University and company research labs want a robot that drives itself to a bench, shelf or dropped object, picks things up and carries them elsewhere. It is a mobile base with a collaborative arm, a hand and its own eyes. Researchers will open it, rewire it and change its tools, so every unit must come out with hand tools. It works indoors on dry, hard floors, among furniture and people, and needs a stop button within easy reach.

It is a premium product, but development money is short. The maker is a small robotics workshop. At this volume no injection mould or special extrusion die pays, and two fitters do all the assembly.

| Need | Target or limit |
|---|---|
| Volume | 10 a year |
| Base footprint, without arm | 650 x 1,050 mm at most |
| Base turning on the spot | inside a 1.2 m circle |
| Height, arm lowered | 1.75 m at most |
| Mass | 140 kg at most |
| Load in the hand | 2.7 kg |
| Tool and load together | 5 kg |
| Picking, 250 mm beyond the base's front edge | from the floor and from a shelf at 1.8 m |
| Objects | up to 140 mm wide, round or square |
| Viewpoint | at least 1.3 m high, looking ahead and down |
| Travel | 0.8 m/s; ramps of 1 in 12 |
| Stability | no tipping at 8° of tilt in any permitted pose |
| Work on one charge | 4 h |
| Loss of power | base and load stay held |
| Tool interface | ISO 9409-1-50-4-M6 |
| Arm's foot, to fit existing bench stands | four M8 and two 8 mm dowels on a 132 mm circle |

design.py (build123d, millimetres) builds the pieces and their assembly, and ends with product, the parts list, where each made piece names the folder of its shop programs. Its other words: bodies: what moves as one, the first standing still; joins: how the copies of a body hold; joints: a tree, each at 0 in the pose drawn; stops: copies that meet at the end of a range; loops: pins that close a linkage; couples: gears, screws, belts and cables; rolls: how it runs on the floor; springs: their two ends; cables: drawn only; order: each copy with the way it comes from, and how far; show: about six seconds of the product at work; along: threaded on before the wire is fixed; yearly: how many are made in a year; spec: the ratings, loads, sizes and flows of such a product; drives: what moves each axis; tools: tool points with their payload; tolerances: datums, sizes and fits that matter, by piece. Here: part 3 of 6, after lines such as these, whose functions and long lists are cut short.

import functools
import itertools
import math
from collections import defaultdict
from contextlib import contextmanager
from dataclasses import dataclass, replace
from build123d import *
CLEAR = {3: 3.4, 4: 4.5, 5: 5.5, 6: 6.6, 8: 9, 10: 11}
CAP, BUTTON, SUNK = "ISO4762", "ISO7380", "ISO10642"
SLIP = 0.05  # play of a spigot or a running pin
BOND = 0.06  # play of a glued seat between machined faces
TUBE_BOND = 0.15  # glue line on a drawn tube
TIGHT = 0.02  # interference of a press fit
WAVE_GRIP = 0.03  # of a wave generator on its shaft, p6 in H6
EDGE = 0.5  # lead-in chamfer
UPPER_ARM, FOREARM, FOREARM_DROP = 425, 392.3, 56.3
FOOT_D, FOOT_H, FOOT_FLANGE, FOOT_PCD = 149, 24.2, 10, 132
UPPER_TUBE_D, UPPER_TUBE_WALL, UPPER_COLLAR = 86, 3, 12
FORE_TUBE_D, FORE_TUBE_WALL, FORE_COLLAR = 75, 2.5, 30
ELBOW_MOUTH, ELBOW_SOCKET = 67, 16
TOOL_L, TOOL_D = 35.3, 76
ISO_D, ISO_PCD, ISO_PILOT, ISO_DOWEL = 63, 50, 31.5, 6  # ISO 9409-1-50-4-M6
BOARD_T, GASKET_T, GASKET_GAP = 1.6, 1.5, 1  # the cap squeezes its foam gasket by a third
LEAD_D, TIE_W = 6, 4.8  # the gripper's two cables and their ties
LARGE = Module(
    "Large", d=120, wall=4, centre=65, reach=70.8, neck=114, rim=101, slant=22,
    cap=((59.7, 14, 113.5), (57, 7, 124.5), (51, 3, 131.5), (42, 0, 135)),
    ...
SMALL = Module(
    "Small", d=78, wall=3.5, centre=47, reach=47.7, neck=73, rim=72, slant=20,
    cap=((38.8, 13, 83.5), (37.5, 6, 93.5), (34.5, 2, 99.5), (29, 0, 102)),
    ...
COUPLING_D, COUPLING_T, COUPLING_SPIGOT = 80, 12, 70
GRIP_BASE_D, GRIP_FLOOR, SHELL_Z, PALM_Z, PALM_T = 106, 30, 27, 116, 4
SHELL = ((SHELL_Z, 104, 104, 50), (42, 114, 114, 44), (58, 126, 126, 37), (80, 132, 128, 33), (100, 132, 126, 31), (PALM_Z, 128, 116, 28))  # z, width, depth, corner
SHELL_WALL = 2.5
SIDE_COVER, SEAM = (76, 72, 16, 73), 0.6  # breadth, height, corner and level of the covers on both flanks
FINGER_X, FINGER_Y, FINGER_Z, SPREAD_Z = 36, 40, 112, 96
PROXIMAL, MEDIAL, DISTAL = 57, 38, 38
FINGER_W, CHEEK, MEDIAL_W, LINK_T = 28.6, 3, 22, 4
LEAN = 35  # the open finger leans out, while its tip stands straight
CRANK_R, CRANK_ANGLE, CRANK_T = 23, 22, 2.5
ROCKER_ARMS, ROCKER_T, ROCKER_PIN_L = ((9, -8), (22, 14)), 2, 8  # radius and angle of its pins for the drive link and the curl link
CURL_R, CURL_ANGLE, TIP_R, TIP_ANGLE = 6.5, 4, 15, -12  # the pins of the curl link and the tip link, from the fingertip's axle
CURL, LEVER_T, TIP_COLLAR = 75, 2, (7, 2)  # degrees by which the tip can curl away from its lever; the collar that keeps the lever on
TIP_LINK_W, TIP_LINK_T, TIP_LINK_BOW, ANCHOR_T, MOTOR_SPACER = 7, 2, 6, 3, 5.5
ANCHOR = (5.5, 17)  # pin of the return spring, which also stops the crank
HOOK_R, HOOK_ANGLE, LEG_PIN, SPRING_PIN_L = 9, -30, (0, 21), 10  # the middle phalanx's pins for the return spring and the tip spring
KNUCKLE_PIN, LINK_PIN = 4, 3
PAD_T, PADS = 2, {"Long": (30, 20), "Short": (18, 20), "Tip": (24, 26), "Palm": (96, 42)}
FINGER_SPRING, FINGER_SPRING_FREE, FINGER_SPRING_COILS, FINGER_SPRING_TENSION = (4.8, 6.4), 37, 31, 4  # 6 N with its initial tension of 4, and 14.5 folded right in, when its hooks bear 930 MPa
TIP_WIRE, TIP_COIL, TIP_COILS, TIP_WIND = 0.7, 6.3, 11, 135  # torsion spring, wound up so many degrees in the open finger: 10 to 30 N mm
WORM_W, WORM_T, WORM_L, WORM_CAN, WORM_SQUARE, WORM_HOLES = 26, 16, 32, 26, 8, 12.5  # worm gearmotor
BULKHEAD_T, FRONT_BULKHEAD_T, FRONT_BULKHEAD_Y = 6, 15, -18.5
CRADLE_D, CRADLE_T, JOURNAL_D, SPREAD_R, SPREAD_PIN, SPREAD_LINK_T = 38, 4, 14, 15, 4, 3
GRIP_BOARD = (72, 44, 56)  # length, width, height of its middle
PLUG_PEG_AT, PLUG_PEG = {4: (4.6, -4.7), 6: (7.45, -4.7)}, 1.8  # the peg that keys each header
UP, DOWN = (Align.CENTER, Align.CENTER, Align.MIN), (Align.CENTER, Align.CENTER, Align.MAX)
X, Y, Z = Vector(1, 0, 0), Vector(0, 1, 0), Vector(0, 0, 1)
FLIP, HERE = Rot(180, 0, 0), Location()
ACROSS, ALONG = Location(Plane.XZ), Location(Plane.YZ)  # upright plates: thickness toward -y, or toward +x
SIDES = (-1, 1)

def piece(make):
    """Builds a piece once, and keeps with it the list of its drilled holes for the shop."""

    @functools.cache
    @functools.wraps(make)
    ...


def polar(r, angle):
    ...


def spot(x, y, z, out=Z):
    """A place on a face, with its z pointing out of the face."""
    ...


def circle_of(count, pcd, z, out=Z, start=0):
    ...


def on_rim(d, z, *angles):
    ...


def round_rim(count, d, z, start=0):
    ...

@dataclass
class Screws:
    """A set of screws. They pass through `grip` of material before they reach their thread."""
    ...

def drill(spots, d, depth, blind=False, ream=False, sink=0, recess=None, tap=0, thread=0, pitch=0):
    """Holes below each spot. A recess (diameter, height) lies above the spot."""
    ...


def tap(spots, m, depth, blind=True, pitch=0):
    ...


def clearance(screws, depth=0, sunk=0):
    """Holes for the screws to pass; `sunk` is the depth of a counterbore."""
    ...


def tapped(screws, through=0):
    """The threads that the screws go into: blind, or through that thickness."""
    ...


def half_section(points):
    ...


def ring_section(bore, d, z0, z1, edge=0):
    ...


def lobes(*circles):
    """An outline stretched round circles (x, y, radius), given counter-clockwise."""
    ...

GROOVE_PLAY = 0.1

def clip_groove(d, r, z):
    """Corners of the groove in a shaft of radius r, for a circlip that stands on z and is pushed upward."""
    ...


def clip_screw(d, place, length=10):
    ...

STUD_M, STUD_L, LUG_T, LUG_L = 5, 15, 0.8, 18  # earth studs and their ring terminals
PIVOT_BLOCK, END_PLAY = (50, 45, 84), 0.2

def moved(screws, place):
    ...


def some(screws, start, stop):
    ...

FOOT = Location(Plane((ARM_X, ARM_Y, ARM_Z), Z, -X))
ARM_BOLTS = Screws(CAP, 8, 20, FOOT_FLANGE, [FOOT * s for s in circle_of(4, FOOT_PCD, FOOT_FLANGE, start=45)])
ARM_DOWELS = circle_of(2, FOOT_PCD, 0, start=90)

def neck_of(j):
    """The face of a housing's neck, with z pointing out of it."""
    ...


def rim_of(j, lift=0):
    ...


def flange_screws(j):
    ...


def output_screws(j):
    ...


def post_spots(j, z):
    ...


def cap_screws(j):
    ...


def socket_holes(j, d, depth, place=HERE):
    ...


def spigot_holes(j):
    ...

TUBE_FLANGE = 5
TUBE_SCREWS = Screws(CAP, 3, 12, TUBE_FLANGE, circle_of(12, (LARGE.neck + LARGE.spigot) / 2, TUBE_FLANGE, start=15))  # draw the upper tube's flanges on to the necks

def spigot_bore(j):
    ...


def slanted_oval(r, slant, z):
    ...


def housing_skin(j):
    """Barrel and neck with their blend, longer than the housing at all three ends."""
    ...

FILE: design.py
@functools.cache
def housing_room(j):
    """The hollow above the gear's seat, and its window into the neck."""
    with BuildPart() as room:
        with Locations(Pos(0, 0, j.centre) * Rot(0, 90, 0)):
            Cylinder(j.neck / 2 - j.wall - 1, j.reach - j.spigot_l - 5, align=UP)
            Cylinder(j.spigot / 2 - 2.5, j.reach - j.spigot_l + 3, align=UP)
        split(bisect_by=Plane.XY.offset(j.ring_top + 3))
        with BuildPart() as barrel:
            with Locations((0, 0, j.ring_top)):
                Cylinder(j.d / 2 - j.wall, 2 * j.centre + 10, align=UP, rotation=(0, 0, 180))
            fillet(barrel.edges().sort_by(Axis.Z)[0], j.wall - 2)
    return room.part


@piece
def make_housing(j):
    neck = neck_of(j)
    with BuildPart() as housing:
        add(housing_skin(j))
        split(bisect_by=Plane.XY.offset(j.start))
        split(bisect_by=Plane(rim_of(j)), keep=Keep.BOTTOM)
        split(bisect_by=Plane(neck), keep=Keep.BOTTOM)
        add(housing_room(j), mode=Mode.SUBTRACT)
        revolve(half_section([(0, 0), (j.flange / 2 + 0.2, 0), (j.flange / 2 + 0.2, j.seat), (j.can / 2 + EDGE, j.seat), (j.can / 2, j.seat + EDGE),
                              (j.can / 2, j.ring_top + 1), (0, j.ring_top + 1)]), Axis.Z, mode=Mode.SUBTRACT)  # seat of the gear
        add(neck * socket_for(j), mode=Mode.SUBTRACT)
        tapped(flange_screws(j), through=j.ring_top - j.seat)
        socket_holes(j, j.neck, (j.neck - j.spigot) / 2 + 1, neck)
        if j is LARGE:
            tapped(moved(TUBE_SCREWS, neck))
    return housing.part


@functools.cache
def socket_for(j):
    r, depth = j.spigot / 2, j.spigot_l + 0.3
    return Solid.revolve(half_section([(0, -depth), (r, -depth), (r, -EDGE), (r + EDGE, 0), (r + EDGE, 1), (0, 1)]), 360, Axis.Z)


CAP_WALL, CAP_BEAD = 2.4, 3
CAP_FIELD, CAP_FIELD_Z = (18, 16, 1), 71.5  # sunk into the tall side of the small caps: breadth, height and corner, and its level


@piece
def make_cap(j):
    lift = GASKET_GAP / math.cos(math.radians(j.slant))
    rows = [(j.d / 2, j.slant, j.rim + lift), *j.cap]
    screws = cap_screws(j)
    outside = Solid.make_loft([slanted_oval(*row).outer_wire() for row in rows])
    with BuildPart() as cap:
        add(outside)
        if j is SMALL:
            with BuildPart(mode=Mode.SUBTRACT):
                with BuildSketch(Plane.YZ), Locations((0, CAP_FIELD_Z)):
                    RectangleRounded(*CAP_FIELD)
                extrude(amount=-j.d)
                loft([slanted_oval(r - SEAM, slant, z) for r, slant, z in rows], mode=Mode.SUBTRACT)
        loft([slanted_oval(j.d / 2 + 0.7, j.slant, j.rim + lift + z) for z in (0, CAP_BEAD)])  # bead round the rim
        loft([slanted_oval(r - CAP_WALL * (1 - 0.1 * k), slant, z - 0.6 * k - 0.5) for k, (r, slant, z) in enumerate(rows)], mode=Mode.SUBTRACT)
        for foot in screws.under(screws.grip):
            add((foot * Solid.make_cylinder(4.6, 30)) & Solid.make_loft([slanted_oval(r - 1, slant, z - 0.25 * k).outer_wire() for k, (r, slant, z) in enumerate(rows)]))
        clearance(screws, sunk=20)
    return cap.part


@piece
def make_cap_gasket(j):
    """Drawn at its free thickness."""
    stretch = 1 / math.cos(math.radians(j.slant))
    with BuildPart() as gasket:
        with BuildSketch():
            Ellipse(j.d / 2 * stretch, j.d / 2)
            Ellipse((j.d / 2 - j.wall) * stretch, j.d / 2 - j.wall, mode=Mode.SUBTRACT)
        extrude(amount=GASKET_T)
    return gasket.part


TUBE_STEP = 0.75  # the shoulders at both ends of a cable tube


def hub_section(j):
    register, relief = j.output / 2 + SLIP / 2, j.front[1] / 2 - 2.5
    return [(j.tube / 2 - TUBE_STEP, -j.web, 0.2), (spigot_bore(j) / 2, -j.web), (spigot_bore(j) / 2, -j.spigot_l), (j.spigot / 2 - SLIP / 2, -j.spigot_l, EDGE), (j.spigot / 2 - SLIP / 2, 0),
            (j.d / 2 - 0.5, 0, EDGE), (j.d / 2 - 0.5, j.hub_t, 0.3), (register, j.hub_t, 0.3), (register, 0), (relief, 0), (relief, -EDGE), (j.tube / 2 - TUBE_STEP, -EDGE, 0.2)]


@piece
def make_hub(j):
    """Joins the gear's output to the next link; its flange is the bright ring at the joint."""
    with BuildPart() as hub:
        revolve(half_section(hub_section(j)), Axis.Z)
        clearance(output_screws(j))
        spigot_holes(j)
    return hub.part


@piece
def make_joint_seal(j):
    """Greased felt, glued to the housing and drawn at its free thickness; the hub squeezes it by a quarter and slides on it."""
    with BuildPart() as seal:
        with BuildSketch():
            Circle(j.d / 2 - 0.8)
            Circle(j.flange / 2 + 0.2, mode=Mode.SUBTRACT)
        extrude(amount=j.felt)
    return seal.part


def roller_track(j, play):
    """The crossed roller bearing's vee, between the output and the case."""
    r, middle, size = j.output / 2 + play, j.output_l / 2, j.m / 2
    return [(r, middle - size), (r + size, middle), (r, middle + size)]


@piece
def make_gear_case(j):
    """Circular spline and outer race"""
    bore, spline = j.output / 2 + 0.05, j.flex / 2 + 0.05
    with BuildPart() as case:
        revolve(half_section([(bore, j.hub_t + EDGE), (j.gear / 2, j.hub_t + EDGE, EDGE), (j.gear / 2, j.flange_z), (j.flange / 2, j.flange_z, EDGE), (j.flange / 2, j.can_z, EDGE), (j.gear / 2, j.can_z),
                              (j.gear / 2, j.gear_end, EDGE), (spline, j.gear_end), (spline, j.wave_z), (spline + 2, j.wave_z), (spline + 2, j.output_l + 0.1), (bore, j.output_l + 0.1),
                              *roller_track(j, 0.05)[::-1]]), Axis.Z)
        with Locations(*flange_screws(j).seats):
            Hole(CLEAR[j.m] / 2)
    return case.part

@piece
def make_gear_output(j):
    """Flexspline and inner race"""
    seat, shoulder = j.front[1] / 2, j.front[2]
    with BuildPart() as output:
        revolve(half_section([(seat, 0, EDGE), (j.output / 2, 0, EDGE), *roller_track(j, 0), (j.output / 2, j.output_l), (j.flex / 2, j.output_l), (j.flex / 2, j.gear_end - 1),
                              (j.flex / 2 - 0.6, j.gear_end - 1), (j.flex / 2 - 0.6, j.output_l), (seat - 2, j.output_l), (seat - 2, shoulder), (seat, shoulder)]), Axis.Z)
        with Locations(*output_screws(j).under(j.web)):
            Cylinder(j.output_m / 2, 10, align=DOWN, mode=Mode.SUBTRACT)
    return output.part


@piece
def make_wave_generator(j):
    with BuildPart() as generator:
        revolve(half_section(ring_section(j.wave_seat, j.flex - 1.4, 0, j.gear_end - 2 - j.wave_z, 0.3)), Axis.Z)
    return generator.part


LINING_T, BRAKE_GAP, BRAKE_STROKE, COLLAR_T, PIN_GUIDE = 1, 0.5, 3, 3, 4
PRELOAD_H, CAN_LIP = 1, 1.5  # room behind the rear bearing, in which it floats on a wave washer, and the lip over that
BRAKE_SHIM, BACKING_PLAY = 0.5, 0.3  # the shim is picked to bring the disc spring within 0.05 of its fitted height
CORD, CORD_ROOM = 1.5, 1.15  # the motor can squeezes the grease wall's O-ring by 23 %


def brake_stack(j):
    """Where the lower friction ring, the star, the upper ring, the disc spring, its shim and the circlip stand on the shaft's tail."""
    return list(itertools.accumulate((j.can_top + BRAKE_GAP - LINING_T, LINING_T, j.star_t, LINING_T, j.spring[2], BRAKE_SHIM)))


def tail_z(j):
    """The tail starts inside the backing ring, so that the clutch bears on the ring and not on the shaft's step."""
    return brake_stack(j)[0] - BACKING_PLAY


def lip_z(j):
    return j.end_wall + j.rear[2] + PRELOAD_H


def baffle_top(j):
    return j.gear_end + j.baffle


def disc_levels(j):
    """The code disc's shoulder on the shaft, and the end of both."""
    return j.board_z - 3 - (4 if j is LARGE else 3), j.board_z - 3


def shaft_seats(j):
    """Diameter and ends of the ground seats: front bearing, wave generator, seal, rear bearing and code disc."""
    return [(j.front[0] + TIGHT / 2, 0, j.front[2]), (j.wave_seat + WAVE_GRIP, j.wave_z, j.gear_end - 1), (j.seal[0], j.gear_end - 1, j.stack_z),
            (j.rear[0] + TIGHT / 2, j.end_wall, tail_z(j)), (j.disc[0] + TIGHT, *disc_levels(j))]


def shaft_section(j, stock=0):
    """`stock` is what the lathe leaves on the ground seats."""
    journal, wave, track, rear, seat = (d / 2 + stock for d, _, _ in shaft_seats(j))
    bore, shoulder, clip, (disc, end) = j.bore / 2, tail_z(j), brake_stack(j)[-1], disc_levels(j)
    return [(bore, 0, EDGE), (journal, 0, EDGE), (journal, j.front[2]), (journal + 1.4, j.front[2]), (journal + 1.4, j.wave_z, 0.3), (wave, j.wave_z), (wave, j.gear_end - 1, 0.2), (track, j.gear_end - 1),
            (track, j.stack_z, 0.15), (j.rotor_seat / 2 - BOND / 2, j.stack_z), (j.rotor_seat / 2 - BOND / 2, j.end_wall, 0.3), (rear, j.end_wall), (rear, shoulder, 0.15),
            (j.tail / 2, shoulder), *clip_groove(j.tail, j.tail / 2, clip), (j.tail / 2, disc), (seat, disc), (seat, end, 0.2), (bore, end, 0.2)]


TAIL_FLAT = 0.6


@piece
def make_rotor_shaft(j):
    with BuildPart() as shaft:
        revolve(half_section(shaft_section(j)), Axis.Z)
        with Locations((j.tail / 2 - TAIL_FLAT, 0, tail_z(j))):
            Box(2, j.tail, j.posts[0], align=(Align.MIN, Align.CENTER, Align.MIN), mode=Mode.SUBTRACT)  # drives the brake's friction rings
    return shaft.part


def baffle_section(j):
    mouth, seat, rim, top = j.seal[0] / 2 + EDGE, j.seal[1] / 2, j.gear / 2, baffle_top(j) + j.seal[2] + EDGE
    return [(mouth, j.gear_end), (rim, j.gear_end), (rim, baffle_top(j), 0.2), (seat + 2, baffle_top(j)), (seat + 2, top, 0.3), (seat, top, 0.3), (seat, baffle_top(j)), (mouth, baffle_top(j))]


@piece
def make_grease_wall(j):
    """Shuts the gear off from the motor, 2 mm over the wave generator, and carries the shaft's seal. The can centres it, and presses it on the gear through an O-ring"""
    with BuildPart() as wall:
        revolve(half_section(baffle_section(j)), Axis.Z)
    return wall.part


def can_section(j):
    seat, shoulder, bearing = j.stator / 2 + BOND / 2, j.stack_z + j.stack, j.rear[1] / 2 + TIGHT / 2
    lip, recess, squeeze = lip_z(j), j.spring[0] / 2 + EDGE, baffle_top(j) + CORD_ROOM
    return [(j.gear / 2 + SLIP / 2, j.can_z, EDGE), (j.flange / 2, j.can_z, 0.3), (j.flange / 2, j.seat, 0.3), (j.can / 2 - SLIP / 2, j.seat), (j.can / 2 - SLIP / 2, j.can_top, 1),
            (recess, j.can_top, 0.2), (recess, lip + CAN_LIP), (bearing - 2, lip + CAN_LIP), (bearing - 2, lip), (bearing, lip), (bearing, j.end_wall, EDGE), (seat - 1.5, j.end_wall),
            (seat - 1.5, shoulder), (seat, shoulder), (seat, squeeze, 0.3), (j.gear / 2 + SLIP / 2, squeeze)]


def lead_hole(j):
    return polar(j.post_r - 4, 120)


def board_plugs(j):
    """Where the cable from the tube and the cable to the neck end."""
    return [(1.5, -6.2 * j.cable), (j.tube / 2 + 14 if j is LARGE else 15, 0)]


WRIST_PLUG_TURN = 40  # from the large board's inlet round to its fused outlet for the wrists
TOOL_PLUG_R, TOOL_PLUG_TURN, TOOL_LEAD_D = 15, 18, 2.4  # the small board's 12 V outlet for the tool socket, turned from its inlet, and the lead between them


def motor_pads(j):
    """The holes for the motor's three wires, and their diameter."""
    (x, y), (pitch, shift, d) = lead_hole(j), (7, 7, 1.45) if j is LARGE else (4.8, 1.2, 1.15)
    return [(x, y - shift + k * pitch) for k in (-1, 0, 1)], d


PIN_ANGLE, BRAKE_PIN = 240, 3


@piece
def make_motor_can(j):
    """Holds the stator and the rear bearing, and carries the electronics"""
    wall = j.can_top - j.end_wall
    with BuildPart() as can:
        revolve(half_section(can_section(j)), Axis.Z)
        drill(flange_screws(j).under(j.can_z - j.flange_z), CLEAR[j.m], j.seat - j.can_z)
        tap(post_spots(j, j.can_top), 3, wall)
        drill([spot(*lead_hole(j), j.can_top)], j.lead + 1, wall)
        drill([spot(*polar(j.pin_r, PIN_ANGLE), j.can_top)], BRAKE_PIN + SLIP, wall, ream=True)  # guides the brake pin over its whole stroke, and takes its load
    return can.part


@piece
def make_stator(j):
    """Laminations with the potted end windings"""
    inner, outer, top = j.air_gap / 2, j.stator / 2, j.stack_z + j.stack
    with BuildPart() as stator:
        revolve(half_section([(inner, j.stack_z), (inner + 1, j.stack_z - j.winding), (outer - 2.5, j.stack_z - j.winding, 1.5), (outer - 2.5, j.stack_z), (outer, j.stack_z, 0.3), (outer, top, 0.4),
                              (outer - 2.5, top), (outer - 2.5, top + j.winding, 1.5), (inner + 1, top + j.winding), (inner, top)]), Axis.Z)
    return stator.part


@piece
def make_rotor(j):
    """Steel ring with its magnets"""
    with BuildPart() as rotor:
        revolve(half_section(ring_section(j.rotor_bore, j.air_gap - 1.2, 0, j.stack)), Axis.Z)
    return rotor.part


def rotor_hub_section(j):
    bore, seat, top = j.rotor_seat / 2, (j.rotor_bore - BOND) / 2, j.stack + 1.5
    return [(bore, 0, 0.2), (seat, 0, EDGE), (seat, j.stack), (seat + 1.5, j.stack), (seat + 1.5, top), (bore, top)]


@piece
def make_rotor_hub(j):
    """Brings the shaft up to the rotor's bore"""
    with BuildPart() as hub:
        revolve(half_section(rotor_hub_section(j)), Axis.Z)
    return hub.part


def backing_section(j):
    bore, sleeve, rim = (j.rear[0] + SLIP) / 2, j.rear[0] / 2 + 0.14 * (j.rear[1] - j.rear[0]), j.spring[0] / 2
    foot, flange, top = j.end_wall + j.rear[2], lip_z(j) + CAN_LIP + BACKING_PLAY, brake_stack(j)[0]
    return [(bore, foot, 0.2), (round(sleeve, 1), foot, 0.2), (round(sleeve, 1), flange), (rim, flange, 0.3), (rim, top), (bore, top)]


@piece
def make_backing_ring(j):
    """Stands on the rear bearing's inner ring, and backs the lower friction ring over its whole face"""
    with BuildPart() as ring:
        revolve(half_section(backing_section(j)), Axis.Z)
    return ring.part


@piece
def make_brake_star(j):
    """The pin's collar drops between its four teeth. It slips between the oiled friction rings, at a friction of 0.1 to 0.15: that holds 170 to 255 N m at a large joint,
    against 111 of weight, and 28 to 43 at a small one, against 13. A wear of 0.2 mm takes 8 % of that from the large one and 28 % from the small"""
    with BuildPart() as star:
        with BuildSketch() as outline:
            with PolarLocations(0, 2, 15, 180):
                Rectangle(2 * j.pin_r, j.tooth)
            Circle(j.pin_r - BRAKE_PIN / 2 - 0.3, mode=Mode.INTERSECT)
            Circle(j.spring[0] / 2 + 0.2)
            fillet(outline.vertices(), EDGE)
            Circle(j.tail / 2 + 0.1, mode=Mode.SUBTRACT)
        extrude(amount=j.star_t)
    return star.part


@piece
def make_friction_ring(j):
    with BuildPart() as ring:
        with BuildSketch():
            Circle(j.spring[0] / 2)
            with BuildSketch(mode=Mode.SUBTRACT):
                Circle(j.tail / 2 + 0.08)
                split(bisect_by=Plane.YZ.offset(j.tail / 2 - TAIL_FLAT + 0.08), keep=Keep.BOTTOM)
        extrude(amount=LINING_T)
    return ring.part


@piece
def make_code_disc(j):
    (z0, z1), (bore, rim) = disc_levels(j), (d / 2 for d in j.disc)
    with BuildPart() as disc:
        revolve(half_section([(bore, z0, 0.2), (bore + 2, z0), (bore + 2, z1 - 1), (rim, z1 - 1), (rim, z1), (bore, z1)]), Axis.Z)
    return disc.part


SOLENOID_D, SOLENOID_L, SOLENOID_NOSE = 11, 16, 6


@piece
def make_brake_solenoid():
    """Stands on the driver board, with its nose through it"""
    with BuildPart() as solenoid:
        revolve(half_section([(BRAKE_PIN / 2 + 0.03, -4), (SOLENOID_NOSE / 2, -4, EDGE), (SOLENOID_NOSE / 2, 0), (SOLENOID_D / 2, 0), (SOLENOID_D / 2, SOLENOID_L, EDGE), (0, SOLENOID_L),
                              (0, SOLENOID_L - 4), (BRAKE_PIN / 2 + 0.03, SOLENOID_L - 4)]), Axis.Z)
    return solenoid.part


def pin_length(j):
    """As drawn the solenoid is live: the pin's collar stands clear of the star, and its stem is still in the can."""
    return round(j.board_z + BOARD_T + SOLENOID_L - 4 - j.can_top + PIN_GUIDE, 1)


def collar_section(j):
    return ring_section(BRAKE_PIN - TIGHT, j.collar, 0, COLLAR_T)


@piece
def make_brake_collar(j):
    """Pressed on the brake pin; it lands on the motor can, in the way of the star's teeth"""
    with BuildPart() as collar:
        revolve(half_section(collar_section(j)), Axis.Z)
    return collar.part


@piece
def make_driver_board(j):
    with BuildPart() as board:
        with BuildSketch():
            Circle(j.board / 2)
            Circle(j.tube / 2 + 1, mode=Mode.SUBTRACT)
            with Locations(*[s.position for s in post_spots(j, 0)]):
                Circle(1.6, mode=Mode.SUBTRACT)
            with Locations(polar(j.pin_r, PIN_ANGLE)):
                Circle(SOLENOID_NOSE / 2 + 0.1, mode=Mode.SUBTRACT)
            pads, d = motor_pads(j)
            with Locations(*pads):
                Circle(d / 2, mode=Mode.SUBTRACT)
            if j is LARGE:
                with Locations(*[Location(place, turn) * Pos(PLUG_PEG_AT[4]) for place, turn in zip(board_plugs(j), (0, 90))]):
                    Circle(PLUG_PEG / 2, mode=Mode.SUBTRACT)
        extrude(amount=BOARD_T)
    return board.part


def magnet_z(j):
    return j.board_z + BOARD_T + 2.4


MAGNET_H, MAGNET_SCREW = 5, 4


def tube_length(j):
    return j.web + magnet_z(j) + MAGNET_H


def cable_tube_section(j):
    bore, r, seat, top = j.tube / 2 - j.tube_wall, j.tube / 2, j.tube / 2 - TUBE_STEP, magnet_z(j) + MAGNET_H
    pressed = seat + (TIGHT if j is LARGE else TIGHT / 2)
    return [(bore, -j.web), (pressed, -j.web, 0.2), (pressed, -EDGE), (r, -EDGE), (r, magnet_z(j), 0.2), (seat - TIGHT / 2, magnet_z(j)), (seat - TIGHT / 2, top, 0.2), (bore, top)]


@piece
def make_cable_tube(j):
    """Turns with the output, and keeps the cable off the rotor. It is pressed into the hub, and its far end runs in a bush in the board that reads its ring"""
    with BuildPart() as tube:
        revolve(half_section(cable_tube_section(j)), Axis.Z)
    return tube.part


def magnet_screw(j):
    """The set screw's thread, from the rim of the ring to its bore."""
    return Screws(CAP, 3, MAGNET_SCREW, 0, on_rim(j.tube + 9, MAGNET_H / 2, 180))


@piece
def make_magnet_ring(j):
    with BuildPart() as ring:
        revolve(half_section(ring_section(j.tube - 2 * TUBE_STEP, j.tube + 9, 0, MAGNET_H)), Axis.Z)
        with Locations(*magnet_screw(j).seats):
            Cylinder(1.5, 6, align=DOWN, mode=Mode.SUBTRACT)
    return ring.part


FOOT_SECTION = [(LARGE.spigot / 2 - 8, 0, EDGE), (FOOT_D / 2, 0, EDGE), (FOOT_D / 2, FOOT_FLANGE, 1.5), (LARGE.neck / 2, FOOT_FLANGE), (LARGE.neck / 2, FOOT_H, EDGE), (LARGE.spigot / 2, FOOT_H, EDGE),
                (LARGE.spigot / 2, FOOT_H - LARGE.spigot_l - 0.3), (LARGE.spigot / 2 - 8, FOOT_H - LARGE.spigot_l - 0.3)]


CHANNEL_AT, CHANNEL = Rot(0, 0, 112.5), (6, 5.5)  # between a bolt and a dowel


@piece
def make_arm_foot():
    with BuildPart() as foot:
        revolve(half_section(FOOT_SECTION), Axis.Z)
        Box(FOOT_D, *CHANNEL, align=(Align.MIN, Align.CENTER, Align.MIN), mode=Mode.SUBTRACT)  # the arm's lead lies in it, bedded in silicone
        clearance(ARM_BOLTS.on(FOOT * CHANNEL_AT))
        drill([CHANNEL_AT.inverse() * s * Pos(0, 0, FOOT_FLANGE) for s in ARM_DOWELS], 8 + SLIP, FOOT_FLANGE, ream=True)
        socket_holes(LARGE, LARGE.neck, 8, CHANNEL_AT.inverse() * Pos(0, 0, FOOT_H))
    return foot.part


TUBE_LAP, LAP_PIN, ELBOW_PIN_D = 20, (4, 8), 90  # a solid grooved pin, set in the glue, clocks each lap
LINK_TUBES = {LARGE: (UPPER_TUBE_D, UPPER_TUBE_WALL, UPPER_COLLAR), SMALL: (FORE_TUBE_D, FORE_TUBE_WALL, FORE_COLLAR)}


def tube_end_section(j):
    d, wall, collar = LINK_TUBES[j]
    lap = d / 2 - wall - TUBE_BOND
    outside = [(j.neck / 2, 0, EDGE), (j.neck / 2, TUBE_FLANGE, EDGE), (d / 2 + 6, TUBE_FLANGE), (d / 2 + 1, collar, EDGE)] if j is LARGE else [(j.neck / 2, 0, EDGE), (d / 2, 8), (d / 2, collar, EDGE)]
    inside = [(lap - 3, collar + TUBE_LAP), (lap - 3, 4), (spigot_bore(j) / 2, -2)] if j is SMALL else [(lap - 3, collar + TUBE_LAP), (lap - 3, 0), (spigot_bore(j) / 2, -3)]
    return [(spigot_bore(j) / 2, -j.spigot_l), (j.spigot / 2 - SLIP / 2, -j.spigot_l, EDGE), (j.spigot / 2 - SLIP / 2, 0), *outside, (lap, collar), (lap, collar + TUBE_LAP, 1), *inside]


@piece
def make_tube_end(j):
    """Glued into a link's tube; its spigot goes into a housing's neck."""
    with BuildPart() as end:
        revolve(half_section(tube_end_section(j)), Axis.Z)
        spigot_holes(j)
        d, wall, collar = LINK_TUBES[j]
        drill(on_rim(d - 2 * (wall + TUBE_BOND), collar + TUBE_LAP / 2, 0), LAP_PIN[0], 3.5)
        if j is LARGE:
            clearance(TUBE_SCREWS)
    return end.part


UPPER_TUBE_L = UPPER_ARM - 2 * (LARGE.reach + UPPER_COLLAR)
FORE_TUBE_X = ELBOW_MOUTH - ELBOW_SOCKET
FORE_TUBE_L = FOREARM - SMALL.reach - FORE_COLLAR - FORE_TUBE_X
# Sections of the elbow, from the joint's ring round to the tube: a point (x, z) on the inside of the bend, one on the outside, and the half width
ELBOW_OUTSIDE = (((57, 0), (-57, 0), 57), ((57.2, -6), (-58, -20), 57.5), ((58, -10), (-50, -52), 55.5), ((60, -13), (-20, -83), 50.5), ((63, -14.5), (24, -97), 44.5),
                 ((ELBOW_MOUTH, -15.3), (ELBOW_MOUTH, -97.3), 41))
ELBOW_INSIDE = (((47.5, 1), (-47.5, 1), 47.5), ((47.5, -12), (-48.5, -22), 48.5), ((49, -17), (-46, -50), 50), ((53, -20), (-17, -79), 44), ((59, -21.3), (25, -91), 36.5),
                ((ELBOW_MOUTH + 1, -21.3), (ELBOW_MOUTH + 1, -91.3), 35))
FORE_SOCKET = Location(Plane((ELBOW_MOUTH, 0, -FOREARM_DROP), Y, X))
UPPER_PINS = [s for z in (TUBE_LAP / 2, UPPER_TUBE_L - TUBE_LAP / 2) for s in on_rim(UPPER_TUBE_D, z, 0)]
FORE_PINS = on_rim(FORE_TUBE_D, ELBOW_SOCKET / 2, 0) + on_rim(FORE_TUBE_D, FORE_TUBE_L - TUBE_LAP / 2, 90)
BAND_W, BAND_T = 3, 1.2  # the dark rings at both ends of the forearm's tube


@piece
def make_upper_tube():
    with BuildPart() as tube:
        with BuildSketch():
            Circle(UPPER_TUBE_D / 2)
            Circle(UPPER_TUBE_D / 2 - UPPER_TUBE_WALL, mode=Mode.SUBTRACT)
        extrude(amount=UPPER_TUBE_L)
        drill(UPPER_PINS, LAP_PIN[0], UPPER_TUBE_WALL + EDGE)
    return tube.part


@piece
def make_forearm_tube():
    with BuildPart() as tube:
        with BuildSketch():
            Circle(FORE_TUBE_D / 2)
            Circle(FORE_TUBE_D / 2 - FORE_TUBE_WALL, mode=Mode.SUBTRACT)
        extrude(amount=FORE_TUBE_L)
        drill(FORE_PINS, LAP_PIN[0], FORE_TUBE_WALL + EDGE)
    return tube.part


@piece
def make_cable_tie(d):
    """Drawn closed round a tube and the two cables."""
    bundle = (d + LEAD_D) / 2 + 0.3
    with BuildPart() as tie:
        with BuildSketch():
            add(lobes((0, 0, d / 2 + 1.2), (bundle, 0, LEAD_D + 1.7)))
            with Locations((bundle + LEAD_D + 3, 0)):
                Rectangle(5, 7)
            add(lobes((0, 0, d / 2), (bundle, 0, LEAD_D + 0.5)), mode=Mode.SUBTRACT)
        extrude(amount=TIE_W / 2, both=True)
    return tie.part


@piece
def make_pair_tie(d):
    """Drawn closed round two cables, which it squeezes."""
    with BuildPart() as tie:
        with BuildSketch():
            SlotCenterToCenter(d, d + 1.6)
            with Locations((d + 1.5, 0)):
                Rectangle(3, 4)
            SlotCenterToCenter(d, d - 0.4, mode=Mode.SUBTRACT)
        extrude(amount=1.25, both=True)
    return tie.part


def elbow_body(rows):
    ovals = []
    for (x0, z0), (x1, z1), half in rows:
        middle, across = Vector(x0 + x1, 0, z0 + z1) / 2, Vector(x0 - x1, 0, z0 - z1) / 2
        oval = Wire.make_circle(1).transform_geometry(Matrix([[across.length, 0, 0, 0], [0, half, 0, 0], [0, 0, 1, 0]]))
        ovals.append(Plane(middle, across, across.cross(Y)) * oval)
    return Solid.make_loft(ovals)


@piece
def make_elbow():
    with BuildPart() as elbow:
        add(elbow_body(ELBOW_OUTSIDE))
        add(elbow_body(ELBOW_INSIDE), mode=Mode.SUBTRACT)
        add(socket_for(LARGE), mode=Mode.SUBTRACT)
        with Locations(FORE_SOCKET):
            Cylinder(FORE_TUBE_D / 2 + TUBE_BOND, 2 * ELBOW_SOCKET, mode=Mode.SUBTRACT)
        socket_holes(LARGE, LARGE.neck + 2, 9)
        drill([FORE_SOCKET * s for s in on_rim(ELBOW_PIN_D, -ELBOW_SOCKET / 2, 0)], LAP_PIN[0], (ELBOW_PIN_D - FORE_TUBE_D) / 2 + 1)
    return elbow.part


TOOL_SECTION = [(0, -TOOL_L + 5), (ISO_PILOT / 2, -TOOL_L + 5), (ISO_PILOT / 2, -TOOL_L, EDGE), (ISO_D / 2, -TOOL_L, EDGE), (ISO_D / 2, -TOOL_L + 6.5), (TOOL_D / 2, -TOOL_L + 6.5, 1.5), (TOOL_D / 2, 0, EDGE),
                (SMALL.spigot / 2, 0, EDGE), (SMALL.spigot / 2, -SMALL.spigot_l - 0.3), (18, -SMALL.spigot_l - 0.3), (18, -27), (0, -27)]
TOOL_FACE = Pos(0, 0, -TOOL_L) * FLIP
TOOL_SCREWS = Screws(CAP, 6, 16, 8, circle_of(4, ISO_PCD, 8, start=45))
TOOL_SOCKET = spot(-TOOL_D / 2, 0, -20, -X)


@piece
def make_tool_flange():
    with BuildPart() as flange:
        revolve(half_section(TOOL_SECTION), Axis.Z)
        tapped(moved(TOOL_SCREWS, TOOL_FACE))
        drill([TOOL_FACE * spot(0, ISO_PCD / 2, 0)], ISO_DOWEL - TIGHT, 7, blind=True, ream=True)
        socket_holes(SMALL, TOOL_D, 7)
        tap([TOOL_SOCKET], 8, TOOL_D / 2 - 17, blind=False, pitch=1)
    return flange.part


# ================================================================ gripper; z = 0 is the tool flange's face
COUPLING_SECTION = [(10, -4), (ISO_PILOT / 2 - SLIP / 2, -4, EDGE), (ISO_PILOT / 2 - SLIP / 2, 0), (COUPLING_D / 2, 0, 1), (COUPLING_D / 2, COUPLING_T, EDGE), (COUPLING_SPIGOT / 2 - SLIP / 2, COUPLING_T),
                    (COUPLING_SPIGOT / 2 - SLIP / 2, COUPLING_T + 10, EDGE), (10, COUPLING_T + 10)]
COUPLING_SCREWS = Screws(SUNK, 4, 25, (GRIP_BASE_D - COUPLING_SPIGOT) / 2, round_rim(4, GRIP_BASE_D, COUPLING_T + 6))
GRIP_BASE_SECTION = [(10, COUPLING_T + 10.3), (COUPLING_SPIGOT / 2, COUPLING_T + 10.3), (COUPLING_SPIGOT / 2, COUPLING_T, EDGE), (GRIP_BASE_D / 2, COUPLING_T, 1), (GRIP_BASE_D / 2, SHELL_Z, EDGE),
                     (SHELL[0][1] / 2 - SHELL_WALL - 0.3, SHELL_Z), (SHELL[0][1] / 2 - SHELL_WALL - 0.3, GRIP_FLOOR, EDGE), (10, GRIP_FLOOR)]
SOCKET_ANGLES, SOCKET_Z, WIRE_WAY_R = (22, 45), 20, 42
GRIP_SOCKETS = on_rim(GRIP_BASE_D, SOCKET_Z, *SOCKET_ANGLES)
GRIP_DOWEL, GRIP_DOWEL_AT = 4, spot(17, 0, COUPLING_T + 10)
REAR_BULKHEAD_Y = FINGER_Y - WORM_W / 2 - BULKHEAD_T
BULKHEAD_YS = (FRONT_BULKHEAD_Y + FRONT_BULKHEAD_T / 2, REAR_BULKHEAD_Y + BULKHEAD_T / 2)
BULKHEAD_AT = [Pos(0, y, GRIP_FLOOR) * ACROSS for y in (FRONT_BULKHEAD_Y + FRONT_BULKHEAD_T, REAR_BULKHEAD_Y + BULKHEAD_T)]
FLOOR_BOLTS = Screws(SUNK, 3, 16, GRIP_FLOOR - COUPLING_T - 10.3, [spot(sx * 16, y, COUPLING_T + 10.3, -Z) for y in BULKHEAD_YS for sx in SIDES])
PALM_SCREWS = Screws(SUNK, 3, 10, PALM_T, [spot(sx * 27, y, PALM_Z + PALM_T) for y in BULKHEAD_YS for sx in SIDES])
FINGER_AT = {"A": Location(Plane((0, FINGER_Y, FINGER_Z), Y, X)), **{name: Location(Plane((sx * FINGER_X, -FINGER_Y, FINGER_Z), -Y, -X)) for name, sx in (("B", 1), ("C", -1))}}
WORM_EDGE_HOLES = [spot(-WORM_W / 2, SPREAD_Z - FINGER_Z + s * WORM_HOLES, 0, -X) for s in SIDES]
WORM_SIDE_HOLES = [(s * 5.5, -15) for s in SIDES]
SLEEVE_D, SLEEVE_L = 6, 12
SLEEVE_SCREW = Screws(BUTTON, 3, 16, SLEEVE_L, [spot(WORM_W / 2 + SLEEVE_L, SPREAD_Z - FINGER_Z, 0, X)])
SPREAD_AT = Location(Plane((FINGER_X, REAR_BULKHEAD_Y - WORM_T / 2, SPREAD_Z), Z, Y))
SPREAD_SCREWS = Screws(SUNK, 3, 14, BULKHEAD_T, [SPREAD_AT * spot(x, y, WORM_T / 2 + BULKHEAD_T) for x, y in WORM_SIDE_HOLES])
SPREAD_SQUARE = 22.5  # from the motor's middle; 10 of it lie in the cradle
THUMB_SCREWS = Screws(SUNK, 3, 10, BULKHEAD_T, [FINGER_AT["A"] * s * Pos(0, 0, BULKHEAD_T) for s in WORM_EDGE_HOLES])
CRADLE_SCREWS = Screws(SUNK, 3, 8, CRADLE_T, [spot(0, s * WORM_HOLES, CRADLE_T) for s in SIDES])
SPREAD_ANGLE = math.degrees(math.acos(SPREAD_R / FINGER_X))
CRADLE_PIN = polar(SPREAD_R, SPREAD_ANGLE)
CRADLE_AT = {name: Location(Plane((sx * FINGER_X, WORM_W / 2 - FINGER_Y, SPREAD_Z), -sx * X, Y)) for name, sx in (("B", 1), ("C", -1))}
SHOULDER_Z = FRONT_BULKHEAD_Y + FINGER_Y - WORM_W / 2 - SLIP
CRADLE_CLIP = SHOULDER_Z + FRONT_BULKHEAD_T + END_PLAY + GROOVE_PLAY
CRADLE_L = 27.5
CRADLE_SECTION = [(WORM_SQUARE / 2, 0), (CRADLE_D / 2, 0, EDGE), (CRADLE_D / 2, CRADLE_T, 0.3), (JOURNAL_D / 2 + 1, CRADLE_T), (JOURNAL_D / 2 + 1, SHOULDER_Z, 0.2), (JOURNAL_D / 2 - SLIP / 2, SHOULDER_Z),
                  *clip_groove(JOURNAL_D, JOURNAL_D / 2 - SLIP / 2, CRADLE_CLIP), (JOURNAL_D / 2 - SLIP / 2, CRADLE_L, EDGE), (WORM_SQUARE / 2, CRADLE_L)]
GRIP_POST = 6
GRIP_BOARD_AT = Pos(0, REAR_BULKHEAD_Y - GRIP_POST, GRIP_BOARD[2]) * ACROSS
GRIP_BOARD_HOLES = [(sx * (GRIP_BOARD[0] / 2 - 4.5), y) for sx in SIDES for y in (4.5 - GRIP_BOARD[1] / 2, 8)]


@piece
def make_gripper_coupling():
    with BuildPart() as coupling:
        revolve(half_section(COUPLING_SECTION), Axis.Z)
        clearance(TOOL_SCREWS, sunk=COUPLING_T + 10 - TOOL_SCREWS.grip)
        drill([spot(0, ISO_PCD / 2, 0, -Z)], ISO_DOWEL + SLIP, 7, blind=True, ream=True)
        drill([GRIP_DOWEL_AT], GRIP_DOWEL - TIGHT, 6, blind=True, ream=True)
        tapped(COUPLING_SCREWS)
    return coupling.part


@piece
def make_gripper_base():
    with BuildPart() as base:
        revolve(half_section(GRIP_BASE_SECTION), Axis.Z)
        clearance(COUPLING_SCREWS, COUPLING_SCREWS.grip + 1)
        clearance(FLOOR_BOLTS)
        drill([GRIP_DOWEL_AT * Pos(0, 0, GRIP_FLOOR - COUPLING_T - 10)], GRIP_DOWEL + SLIP, FLOOR_BOLTS.grip, ream=True)
        tap(GRIP_SOCKETS, 8, 10, pitch=1)
        drill([spot(*polar(WIRE_WAY_R, a), GRIP_FLOOR) for a in SOCKET_ANGLES], 6, GRIP_FLOOR - SOCKET_Z + 2, blind=True)
    return base.part


def bulkhead_outline(top, waist):
    half = [(36, 0), (top, waist), (top, PALM_Z - GRIP_FLOOR)]
    return Face(Wire.make_polygon(half + [(-x, y) for x, y in half[::-1]]))


@piece
def make_front_bulkhead():
    """Carries the two fingers that swing sideways"""
    place = BULKHEAD_AT[0]
    with BuildPart() as bulkhead:
        extrude(bulkhead_outline(FINGER_X + 13, 45), amount=FRONT_BULKHEAD_T, dir=Z)
        drill([spot(s * 16, 31, FRONT_BULKHEAD_T) for s in SIDES] + [spot(0, 64, FRONT_BULKHEAD_T)], 25, FRONT_BULKHEAD_T)  # the motors' leads pass
        drill([spot(s * FINGER_X, SPREAD_Z - GRIP_FLOOR, FRONT_BULKHEAD_T) for s in SIDES], JOURNAL_D + 2 - TIGHT, FRONT_BULKHEAD_T, ream=True)
        tapped(some(FLOOR_BOLTS, 0, 2).on(place))
        tapped(some(PALM_SCREWS, 0, 2).on(place))
    return bulkhead.part


@piece
def make_rear_bulkhead():
    """Carries the thumb, the spreading motor and the board"""
    place = BULKHEAD_AT[1]
    with BuildPart() as bulkhead:
        extrude(bulkhead_outline(38, 20), amount=BULKHEAD_T, dir=Z)
        with BuildSketch():
            with Locations((0, PALM_Z - GRIP_FLOOR)):
                RectangleRounded(FINGER_W + 4, 5, 2)  # room for the closed thumb
        extrude(amount=BULKHEAD_T, mode=Mode.SUBTRACT)
        clearance(THUMB_SCREWS.on(place))
        clearance(SPREAD_SCREWS.on(place))
        tap([place.inverse() * GRIP_BOARD_AT * spot(x, y, -GRIP_POST) for x, y in GRIP_BOARD_HOLES], 3, BULKHEAD_T, blind=False)
        tapped(some(FLOOR_BOLTS, 2, 4).on(place))
        tapped(some(PALM_SCREWS, 2, 4).on(place))
    return bulkhead.part


@piece
def make_gripper_board():
    with BuildPart() as board:
        Box(*GRIP_BOARD[:2], BOARD_T, align=UP)
        with Locations(*GRIP_BOARD_HOLES):
            Hole(1.6)
    return board.part


@functools.cache
def finger_windows(near):
    """Room for the fingers as they close and swing, from `near` the middle outward."""
    with BuildSketch() as windows:
        with Locations((0, near + 40)):
            RectangleRounded(FINGER_W + 13.4, 80, 3)
        with Locations(*[(s * (FINGER_X + 7), -near - 40) for s in SIDES]):
            RectangleRounded(FINGER_W + 27.4, 80, 3)  # right out through the flanks, whose walls end square
    return windows.sketch


def shell_body(inset):
    with BuildPart() as body:
        for z, width, depth, corner in SHELL:
            with BuildSketch(Plane.XY.offset(z)):
                RectangleRounded(width - 2 * inset, depth - 2 * inset, corner - inset)
        loft()
    return body.part


@piece
def make_gripper_shell():
    """Its side covers are of one piece with it, and a groove shows their seams"""
    pivots = [spot(sx * FINGER_X, -FINGER_Y, SPREAD_Z, -Y) for sx in SIDES]
    outside, hollow, under_seam = (shell_body(inset) for inset in (0, SHELL_WALL, SEAM))
    with BuildPart() as seams:
        with BuildSketch(Plane.YZ), Locations((0, SIDE_COVER[3])):
            RectangleRounded(*SIDE_COVER[:3])
            RectangleRounded(SIDE_COVER[0] - 2 * SEAM, SIDE_COVER[1] - 2 * SEAM, SIDE_COVER[2] - SEAM, mode=Mode.SUBTRACT)
        extrude(amount=GRIP_BASE_D, both=True)
        add(under_seam, mode=Mode.SUBTRACT)
    with BuildPart() as windows:
        extrude(Pos(0, 0, FINGER_Z - 15) * finger_windows(FINGER_Y - 6), amount=30)
        with Locations(*pivots):
            Cylinder(SLEEVE_D, 30, align=UP, mode=Mode.SUBTRACT)
    with BuildPart() as shell:
        add(outside)
        add([hollow, seams.part, windows.part], mode=Mode.SUBTRACT)
        with Locations(*pivots):
            Cylinder(SLEEVE_D / 2 + 0.3, 30, align=UP, mode=Mode.SUBTRACT)
    return shell.part


@piece
def make_palm():
    with BuildPart() as palm:
        with BuildSketch():
            RectangleRounded(*SHELL[-1][1:])
            add(finger_windows(FINGER_Y - 16.5), mode=Mode.SUBTRACT)
        extrude(amount=PALM_T)
        clearance(PALM_SCREWS.on(Pos(0, 0, PALM_Z)))
    return palm.part


@piece
def make_pad(length, width):
    with BuildPart() as pad:
        with BuildSketch():
            RectangleRounded(length, width, 3)
        extrude(amount=PAD_T)
    return pad.part


@piece
def make_cradle():
    """A finger's gearmotor swings on it"""
    with BuildPart() as cradle:
        revolve(half_section(CRADLE_SECTION), Axis.Z)
        with BuildSketch():
            RectangleRounded(WORM_SQUARE + SLIP, WORM_SQUARE + SLIP, EDGE)  # the spreading motor's square
        extrude(amount=CRADLE_L, mode=Mode.SUBTRACT)
        clearance(CRADLE_SCREWS)
        drill([spot(*CRADLE_PIN, CRADLE_T)], SPREAD_PIN - TIGHT, CRADLE_T, ream=True)
    return cradle.part


@piece
def make_worm_motor():
    """Its hollow output is on z, and the motor hangs along -y"""
    with BuildPart() as motor:
        with BuildSketch():
            Circle(WORM_W / 2)
            Rectangle(WORM_W, WORM_L, align=(Align.CENTER, Align.MAX))
        extrude(amount=WORM_T / 2, both=True)
        with Locations(spot(0, -WORM_L, 0, -Y)):
            Cylinder(WORM_T / 2 - 0.1, WORM_CAN, align=UP)
        Cylinder(6.03, WORM_T, mode=Mode.SUBTRACT)
        Cylinder(7.05, 6.1, mode=Mode.SUBTRACT)
        with Locations(*WORM_EDGE_HOLES, *SLEEVE_SCREW.under(SLEEVE_L)):
            Cylinder(1.5, 5, align=DOWN, mode=Mode.SUBTRACT)
        with Locations(*WORM_SIDE_HOLES):
            Hole(1.5)
    return motor.part


@piece
def make_worm_output(*squares):
    """Its square stands out so far below and above its middle."""
    with BuildPart() as output:
        with Locations((0, 0, -WORM_T / 2 - 0.5)):
            Cylinder(6, WORM_T / 2 + 0.5 + min(WORM_T / 2 + 0.5, squares[1]), align=UP)
        Cylinder(7, 6)
        with BuildSketch(Plane.XY.offset(-squares[0])):
            RectangleRounded(WORM_SQUARE, WORM_SQUARE, 1)
        extrude(amount=sum(squares))
        Hole(KNUCKLE_PIN / 2 + SLIP / 2)
    return output.part


# A finger lies along y, with its back toward +x; its pins lie along z.
# The tip link, the straight finger, the tip lever and the equal offset at the root are a parallelogram: the tip pads stay parallel while the fingers close.
# The crank drives the tip, through the drive link, a rocker on the knuckle and the curl link. When the object stops the first phalanx, they fold the middle one;
# when that lands too, the tip leaves its stop in the tip lever, and curls on. On a cylinder of 50 the three pads press with 71, 8 and 32 N.
CRANK_PIN, TIP_PIN, CURL_PIN, HOOK_PIN = polar(CRANK_R, CRANK_ANGLE), polar(TIP_R, TIP_ANGLE), polar(CURL_R, CURL_ANGLE), polar(HOOK_R, HOOK_ANGLE)
ROCKER_PINS = [polar(*arm) for arm in ROCKER_ARMS]
FRONT, FORK, WEB_X, FORK_R = -9, FINGER_W - 2 * CHEEK, -5, 3.2
FORK_ENDS, HEEL_END, TIP_FORK_END = (16, PROXIMAL - 8.2), 6, 12
LINK_SLOT, SLOT_FLOOR, TIP_BOSS, LINK_PLAY = 16, -4, 4.5, 0.2
LINK_Z = LINK_SLOT / 2 - ROCKER_T - LINK_T / 2 - 2 * LINK_PLAY  # the links lie between the rocker's plates at one side of the slot, and the springs at the other
ROCKER_ZS = [LINK_Z + s * ((LINK_T + ROCKER_T) / 2 + LINK_PLAY) for s in SIDES]
SLEEVE_Z, ROCKER_SLEEVE_L = LINK_PLAY - LINK_SLOT / 2, 7
KNUCKLE_AT, FINGERTIP_AT = Pos(0, PROXIMAL), Pos(0, PROXIMAL + MEDIAL) * Rot(0, 0, LEAN)
ROCKER_IN, ROCKER_OUT, HOOK, CURL_END = (tuple((frame * Pos(*p)).position)[:2] for frame, p in (*[(KNUCKLE_AT, p) for p in (*ROCKER_PINS, HOOK_PIN)], (FINGERTIP_AT, CURL_PIN)))
DRIVE_LINK, CURL_LINK = (CRANK_PIN, ROCKER_IN), (ROCKER_OUT, CURL_END)
TIP_LINK_L, ANCHOR_Z = PROXIMAL + MEDIAL, WORM_T / 2 + MOTOR_SPACER
EYE_D, EYE_L = 4, TIP_LINK_T + 0.6  # the shoulder on which the tip link turns

LINK_PIN_SECTION = [(0, -LEVER_T), (LINK_PIN / 2, -LEVER_T, 0.3), (LINK_PIN / 2, 0), (EYE_D / 2 - SLIP, 0), (EYE_D / 2 - SLIP, EYE_L), (2.75, EYE_L), (2.75, EYE_L + 1.2), (0, EYE_L + 1.2)]
TIP_COLLAR_SECTION = ring_section(KNUCKLE_PIN - TIGHT, TIP_COLLAR[0], 0, TIP_COLLAR[1])
SPREAD_LINK_L = 2 * math.sqrt(FINGER_X**2 - SPREAD_R**2)


def pin_holes(points, d, width):
    drill([spot(x, y, width / 2) for x, y in points], d, width, ream=True)


@piece
def make_proximal():
    with BuildPart() as phalanx:
        extrude(lobes((0, 0, 9), (*ANCHOR, 5.5), (0, PROXIMAL, 9)), amount=FINGER_W / 2, both=True)
        with BuildSketch(Plane.YZ.offset(FRONT - 1)):
            with Locations((FORK_ENDS[0] - 20, 0), (FORK_ENDS[1] + 20, 0)):
                RectangleRounded(40, FORK, FORK_R)
        extrude(amount=30, mode=Mode.SUBTRACT)
        with Locations((WEB_X, PROXIMAL / 2)):
            Box(20, PROXIMAL, FORK, align=(Align.MIN, Align.CENTER, Align.CENTER), mode=Mode.SUBTRACT)
        pin_holes([(0, 0), (0, PROXIMAL)], KNUCKLE_PIN - TIGHT, FINGER_W)
        pin_holes([ANCHOR], LINK_PIN - TIGHT, FINGER_W)
    return phalanx.part


@piece
def make_medial():
    with BuildPart() as phalanx:
        with BuildSketch() as outline:
            add(lobes((0, 0, 7), (*HOOK_PIN, FORK_R), (-3, MEDIAL, 4)))
            add(lobes((WEB_X + 2, -10, 2), (*HOOK_PIN, FORK_R), (WEB_X + 2, 0, 2)))  # the heel stops the finger straight
            with Locations((0, MEDIAL)):
                Circle(TIP_BOSS)  # the curl link's pin swings round it
            corners = [(WEB_X, -5), (2, MEDIAL - 4), (-2, MEDIAL + 4)]
            fillet([outline.vertices().sort_by_distance(corner)[0] for corner in corners], FORK_R)
        extrude(amount=MEDIAL_W / 2, both=True)
        with Locations((SLOT_FLOOR, MEDIAL / 2)):
            Box(20, 2 * MEDIAL, LINK_SLOT, align=(Align.MIN, Align.CENTER, Align.CENTER), mode=Mode.SUBTRACT)
        with BuildSketch(Plane.YZ.offset(FRONT)):
            with Locations((HEEL_END - 10, 0)):
                RectangleRounded(20, LINK_SLOT, FORK_R)
        extrude(amount=20, mode=Mode.SUBTRACT)
        pin_holes([(0, 0), (0, MEDIAL)], KNUCKLE_PIN + SLIP, MEDIAL_W)
        pin_holes([HOOK_PIN, LEG_PIN], LINK_PIN - TIGHT, MEDIAL_W)
    return phalanx.part


@piece
def make_distal():
    with BuildPart() as phalanx:
        extrude(lobes((0, 0, 9), (*TIP_PIN, 3.5), (FRONT + 2.5, DISTAL - 2.5, 2.5)), amount=FINGER_W / 2, both=True)
        with BuildSketch(Plane.YZ.offset(FRONT - 1)):
            with Locations((TIP_FORK_END - 20, 0)):
                RectangleRounded(40, FORK, FORK_R)
        extrude(amount=30, mode=Mode.SUBTRACT)
        pin_holes([(0, 0)], KNUCKLE_PIN - TIGHT, FINGER_W)
        pin_holes([CURL_PIN], LINK_PIN - TIGHT, FINGER_W)
    return phalanx.part


@piece
def make_rocker_plate():
    with BuildPart() as plate:
        extrude(lobes((0, 0, 4), *[(*p, 3.3) for p in ROCKER_PINS]), amount=ROCKER_T / 2, both=True)
        pin_holes([(0, 0)], KNUCKLE_PIN + SLIP, ROCKER_T)
        pin_holes(ROCKER_PINS, LINK_PIN - TIGHT, ROCKER_T)
    return plate.part


HOOK_REACH = LINK_PIN / 2 + (FINGER_SPRING[1] - FINGER_SPRING[0]) / 4  # from a pin's axis to the wire that is hooked round it
RETURN_SPRING_L = math.dist(ANCHOR, HOOK) + 2 * HOOK_REACH


@piece
def make_finger_spring():
    with BuildPart() as spring:
        revolve(half_section(ring_section(*FINGER_SPRING, 0, RETURN_SPRING_L)), Axis.Z)
        with Locations(*[spot(0, 0, z, Y) for z in (HOOK_REACH, RETURN_SPRING_L - HOOK_REACH)]):
            Cylinder(LINK_PIN / 2 + TIGHT, FINGER_SPRING[1], mode=Mode.SUBTRACT)
    return spring.part


# The tip spring lies round the fingertip's axle. Its long leg bears on the middle phalanx's pin, its short one on the curl link's; they leave the coil at these angles.
TIP_LEGS, TIP_PITCH, TIP_SPRING_Z = (18, 7), TIP_WIRE + 0.02, 0.6 - LINK_SLOT / 2
LEG_REACH = (TIP_COIL + TIP_WIRE + LINK_PIN) / 2
TIP_LEG_ANGLES = (math.degrees(math.acos(LEG_REACH / (MEDIAL - LEG_PIN[1]))) - 90, LEAN + CURL_ANGLE - math.degrees(math.acos(LEG_REACH / CURL_R)))
TIP_TURN = 360 * TIP_COILS + TIP_LEG_ANGLES[1] - TIP_LEG_ANGLES[0]
TIP_RISE = TIP_PITCH * TIP_TURN / 360


@piece
def make_tip_spring():
    """Holds the fingertip back, against its stop in the tip lever."""
    with BuildPart() as spring:
        revolve(half_section(ring_section(TIP_COIL - TIP_WIRE - TIGHT, TIP_COIL + TIP_WIRE + TIGHT, -TIP_WIRE / 2 - TIGHT, TIP_RISE + TIP_WIRE / 2 + TIGHT)), Axis.Z)
        for angle, length, z, way in zip(TIP_LEG_ANGLES, TIP_LEGS, (0, TIP_RISE), SIDES):
            with Locations(Rot(0, 0, angle) * spot(TIP_COIL / 2, 0, z, way * Y)):
                Cylinder(TIP_WIRE / 2, length, align=UP)
    return spring.part


@piece
def make_crank():
    with BuildPart() as crank:
        with BuildSketch():
            add(lobes((0, 0, 8.5), (*CRANK_PIN, 3.8)))
            RectangleRounded(WORM_SQUARE + 0.1, WORM_SQUARE + 0.1, EDGE, mode=Mode.SUBTRACT)
        extrude(amount=CRANK_T / 2, both=True)
        pin_holes([CRANK_PIN], LINK_PIN - TIGHT, CRANK_T)
    return crank.part


@piece
def make_link(length, thickness, pin_d):
    with BuildPart() as link:
        with BuildSketch():
            with Locations((length / 2, 0)):
                SlotCenterToCenter(length, pin_d + 3.6)
        extrude(amount=thickness / 2, both=True)
        pin_holes([(0, 0), (length, 0)], pin_d + SLIP, thickness)
    return link.part


@piece
def make_tip_link():
    """It bows toward the finger's back, clear of what the finger wraps."""
    with BuildPart() as link:
        with BuildSketch():
            SlotArc(Edge.make_three_point_arc((0, 0), (TIP_LINK_BOW, TIP_LINK_L / 2), (0, TIP_LINK_L)), TIP_LINK_W)
        extrude(amount=TIP_LINK_T / 2, both=True)
        pin_holes([(0, 0), (0, TIP_LINK_L)], EYE_D, TIP_LINK_T)
    return link.part


@piece
def make_tip_lever():
    """Turns on the fingertip's axle. The curl link's pin runs in its slot, whose foot keeps the tip parallel in a pinch"""
    slack = math.degrees(LINK_PLAY / 2 / CURL_R)
    with BuildPart() as lever:
        with BuildSketch():
            add(lobes((0, 0, TIP_BOSS), (*TIP_PIN, 3.5), (*polar(CURL_R, CURL_ANGLE + CURL), 4.2)))
            SlotArc(Edge.make_circle(CURL_R, start_angle=CURL_ANGLE + slack, end_angle=CURL_ANGLE + CURL - slack), LINK_PIN + LINK_PLAY, mode=Mode.SUBTRACT)
        extrude(amount=LEVER_T / 2, both=True)
        pin_holes([(0, 0)], KNUCKLE_PIN + SLIP, LEVER_T)
        pin_holes([TIP_PIN], LINK_PIN - TIGHT, LEVER_T)
    return lever.part


@piece
def make_tip_collar():
    with BuildPart() as collar:
        revolve(half_section(TIP_COLLAR_SECTION), Axis.Z)
    return collar.part


@piece
def make_anchor_plate():
    """Holds the tip link's lower end beside the gearmotor"""
    first, second = WORM_SIDE_HOLES
    with BuildPart() as plate:
        with BuildSketch():
            add(lobes((*first, 3.7), (*second, 3.7)))
            add(lobes((*second, 3.7), (*TIP_PIN, 3.5)))
        extrude(amount=ANCHOR_T / 2, both=True)
        drill([spot(x, y, ANCHOR_T / 2) for x, y in WORM_SIDE_HOLES], 3.2, ANCHOR_T)
        pin_holes([TIP_PIN], LINK_PIN - TIGHT, ANCHOR_T)
    return plate.part


@piece
def make_link_pin():
    with BuildPart() as link_pin:
        revolve(half_section(LINK_PIN_SECTION), Axis.Z)
    return link_pin.part


# ================================================================ where each copy goes, in the order of assembly
PLACES, BODIES, FASTENERS, DOWELS = defaultdict(list), defaultdict(list), {}, {}
JOINS, JOINTS, LOOPS, COUPLES, STOPS, SPRINGS, DRIVES = [], [], [], [], [], [], []
BENCHES, FRAMES = [[]], [(HERE, "base")]
SCREW_NAMES = {CAP: "Cap screw", BUTTON: "Button screw", SUNK: "Countersunk screw"}


def point(*p):
    return [round(v, 4) for v in (FRAMES[-1][0] * Pos(*p)).position]


def heading(way):
    frame = FRAMES[-1][0]
    return [round(v, 7) for v in ((frame * Pos(way)).position - frame.position).normalized()]


def z_of(place):
    return (place * Pos(Z)).position - place.position


@contextmanager
def within(frame=HERE, body=None):
    """What is put inside is measured in this frame, and moves with this body."""
    FRAMES.append((FRAMES[-1][0] * frame, body or FRAMES[-1][1]))
    yield
    FRAMES.pop()


def step(copies, way=Z, travel=60):
    """Puts copies in. The way is the side they come from, or a list of moves from their place outward."""
    if not BENCHES[-1]:
        move = {}
    elif isinstance(way, list):
        move = {"path": [[round(v * leg.length, 3) for v in heading(leg)] for leg in way]}
    else:
        move = {"from": heading(way), "travel": travel}
    BENCHES[-1].append({"put": list(copies), **move})
    return copies


@contextmanager
def aside(name, way=Z, travel=60):
    """What is put inside is built on a bench of its own, and goes in as one."""
    BENCHES.append([])
    yield
    steps = BENCHES.pop()
    if BENCHES[-1]:
        BENCHES[-1].append({"group": name, "steps": steps})
        step(["@" + name], way, travel)
    else:
        BENCHES[-1] += steps


def copy(name, place=HERE, body=None):
    PLACES[name].append(FRAMES[-1][0] * place)
    label = f"{name}-{len(PLACES[name])}"
    BODIES[body or FRAMES[-1][1]].append(label)
    return label


def put(name, place=HERE, way=Z, travel=60, body=None, **joins):
    """One copy; press=other, glue=other and so on join it."""
    label, = step([copy(name, place, body)], way, travel)
    for how, others in joins.items():
        JOINS.extend([label, other, how] for other in ([others] if isinstance(others, str) else others))
    return label


def put_all(name, places, way=Z, travel=60):
    return step([copy(name, place) for place in places], way, travel)


def fasten(*sets, lift=8, then=None):
    for screws in sets:
        name = f"{SCREW_NAMES[screws.kind]} M{screws.m}x{screws.length}"
        FASTENERS[name] = {"bought": f"{screws.kind} M{screws.m}x{screws.length}"}
        by_way = defaultdict(list)
        for seat in screws.seats:
            by_way[tuple(round(v, 5) + 0 for v in z_of(seat))].append(seat)
        for way, seats in by_way.items():
            put_all(name, seats, [Vector(way) * (screws.length + lift), then] if then else Vector(way), screws.length + lift)


def dowel(d, length):
    DOWELS[f"Dowel {d}x{length}"] = d, length
    return f"Dowel {d}x{length}"


def drive_pins(kind, size, spots, sunk, *into):
    """Driven in until their ends lie `sunk` below the spots."""
    for place in spots:
        put("{} {}x{}".format(kind, *size), place * Pos(0, 0, -sunk - size[1]), z_of(place), size[1] + 10, press=list(into))


def last(name):
    return f"{name}-{len(PLACES[name])}"


def tie(name, place, body, *round_what):
    label = copy(name, place, body)
    BENCHES[-1].append({"put": [label], "in_place": "tied"})
    JOINS.extend([label, other, "tie"] for other in round_what)


def pair_place(at, way):
    """A place on two cables that run this way side by side; they lie along its x."""
    way = Vector(way).normalized()
    return Location(Plane(at, PAIR - way * PAIR.dot(way), way))


def where(screws, test):
    return replace(screws, seats=[seat for seat in screws.seats if test(seat.position)])


def slot_nuts(screws, way, travel, name=None):
    """Slides a nut in for each of the screws."""
    put_all(name or f"Slot nut M{screws.m}", [Location(Plane(mouth.position, way, z_of(mouth))) for mouth in screws.under(screws.grip)], way, travel)


def bearing(size, place, inner_body, outer_body, way=Z, travel=40):
    return step([copy(f"Bearing {size} inner ring", place, inner_body), copy(f"Bearing {size} outer ring", place, outer_body)], way, travel)


def hinge(name, on, moves, place=HERE, **more):
    JOINTS.append({"name": name, "type": "hinge", "on": on, "moves": moves, "at": point(place.position), "axis": heading(z_of(place)), **more})


def loop(first, second, place):
    LOOPS.append({"between": [first, second], "at": point(place.position), "axis": heading(z_of(place))})


def drive(joint, by, rated, peak, speed, brake):
    DRIVES.append({"joint": joint, "by": list(by), "rated": rated, "peak": peak, "speed": speed, "brake": brake})


def mount(name, unit, way=Z, travel=60):
    put_all(name, unit.places, way, travel)
    fasten(unit.screws)


def p_clip(d, place, length=10):
    clip = put(f"P-clip {d}", place, z_of(place), 30)
    fasten(clip_screw(d, place, length))
    return clip


def earth_stud(place, sheet, wall, turns=(0,), way=None):
    """Pressed into the bare sheet, with a ring terminal for each wire and a locking nut."""
    put("Earth stud", place, -z_of(place), 30, press=sheet)
    way = way or z_of(place)
    for k, turn in enumerate(turns):
        put("Ring terminal", place * Pos(0, 0, wall + k * LUG_T) * Rot(0, 0, turn), way, 30)
    put("Lock nut M5", place * Pos(0, 0, wall + len(turns) * LUG_T), way, 30)
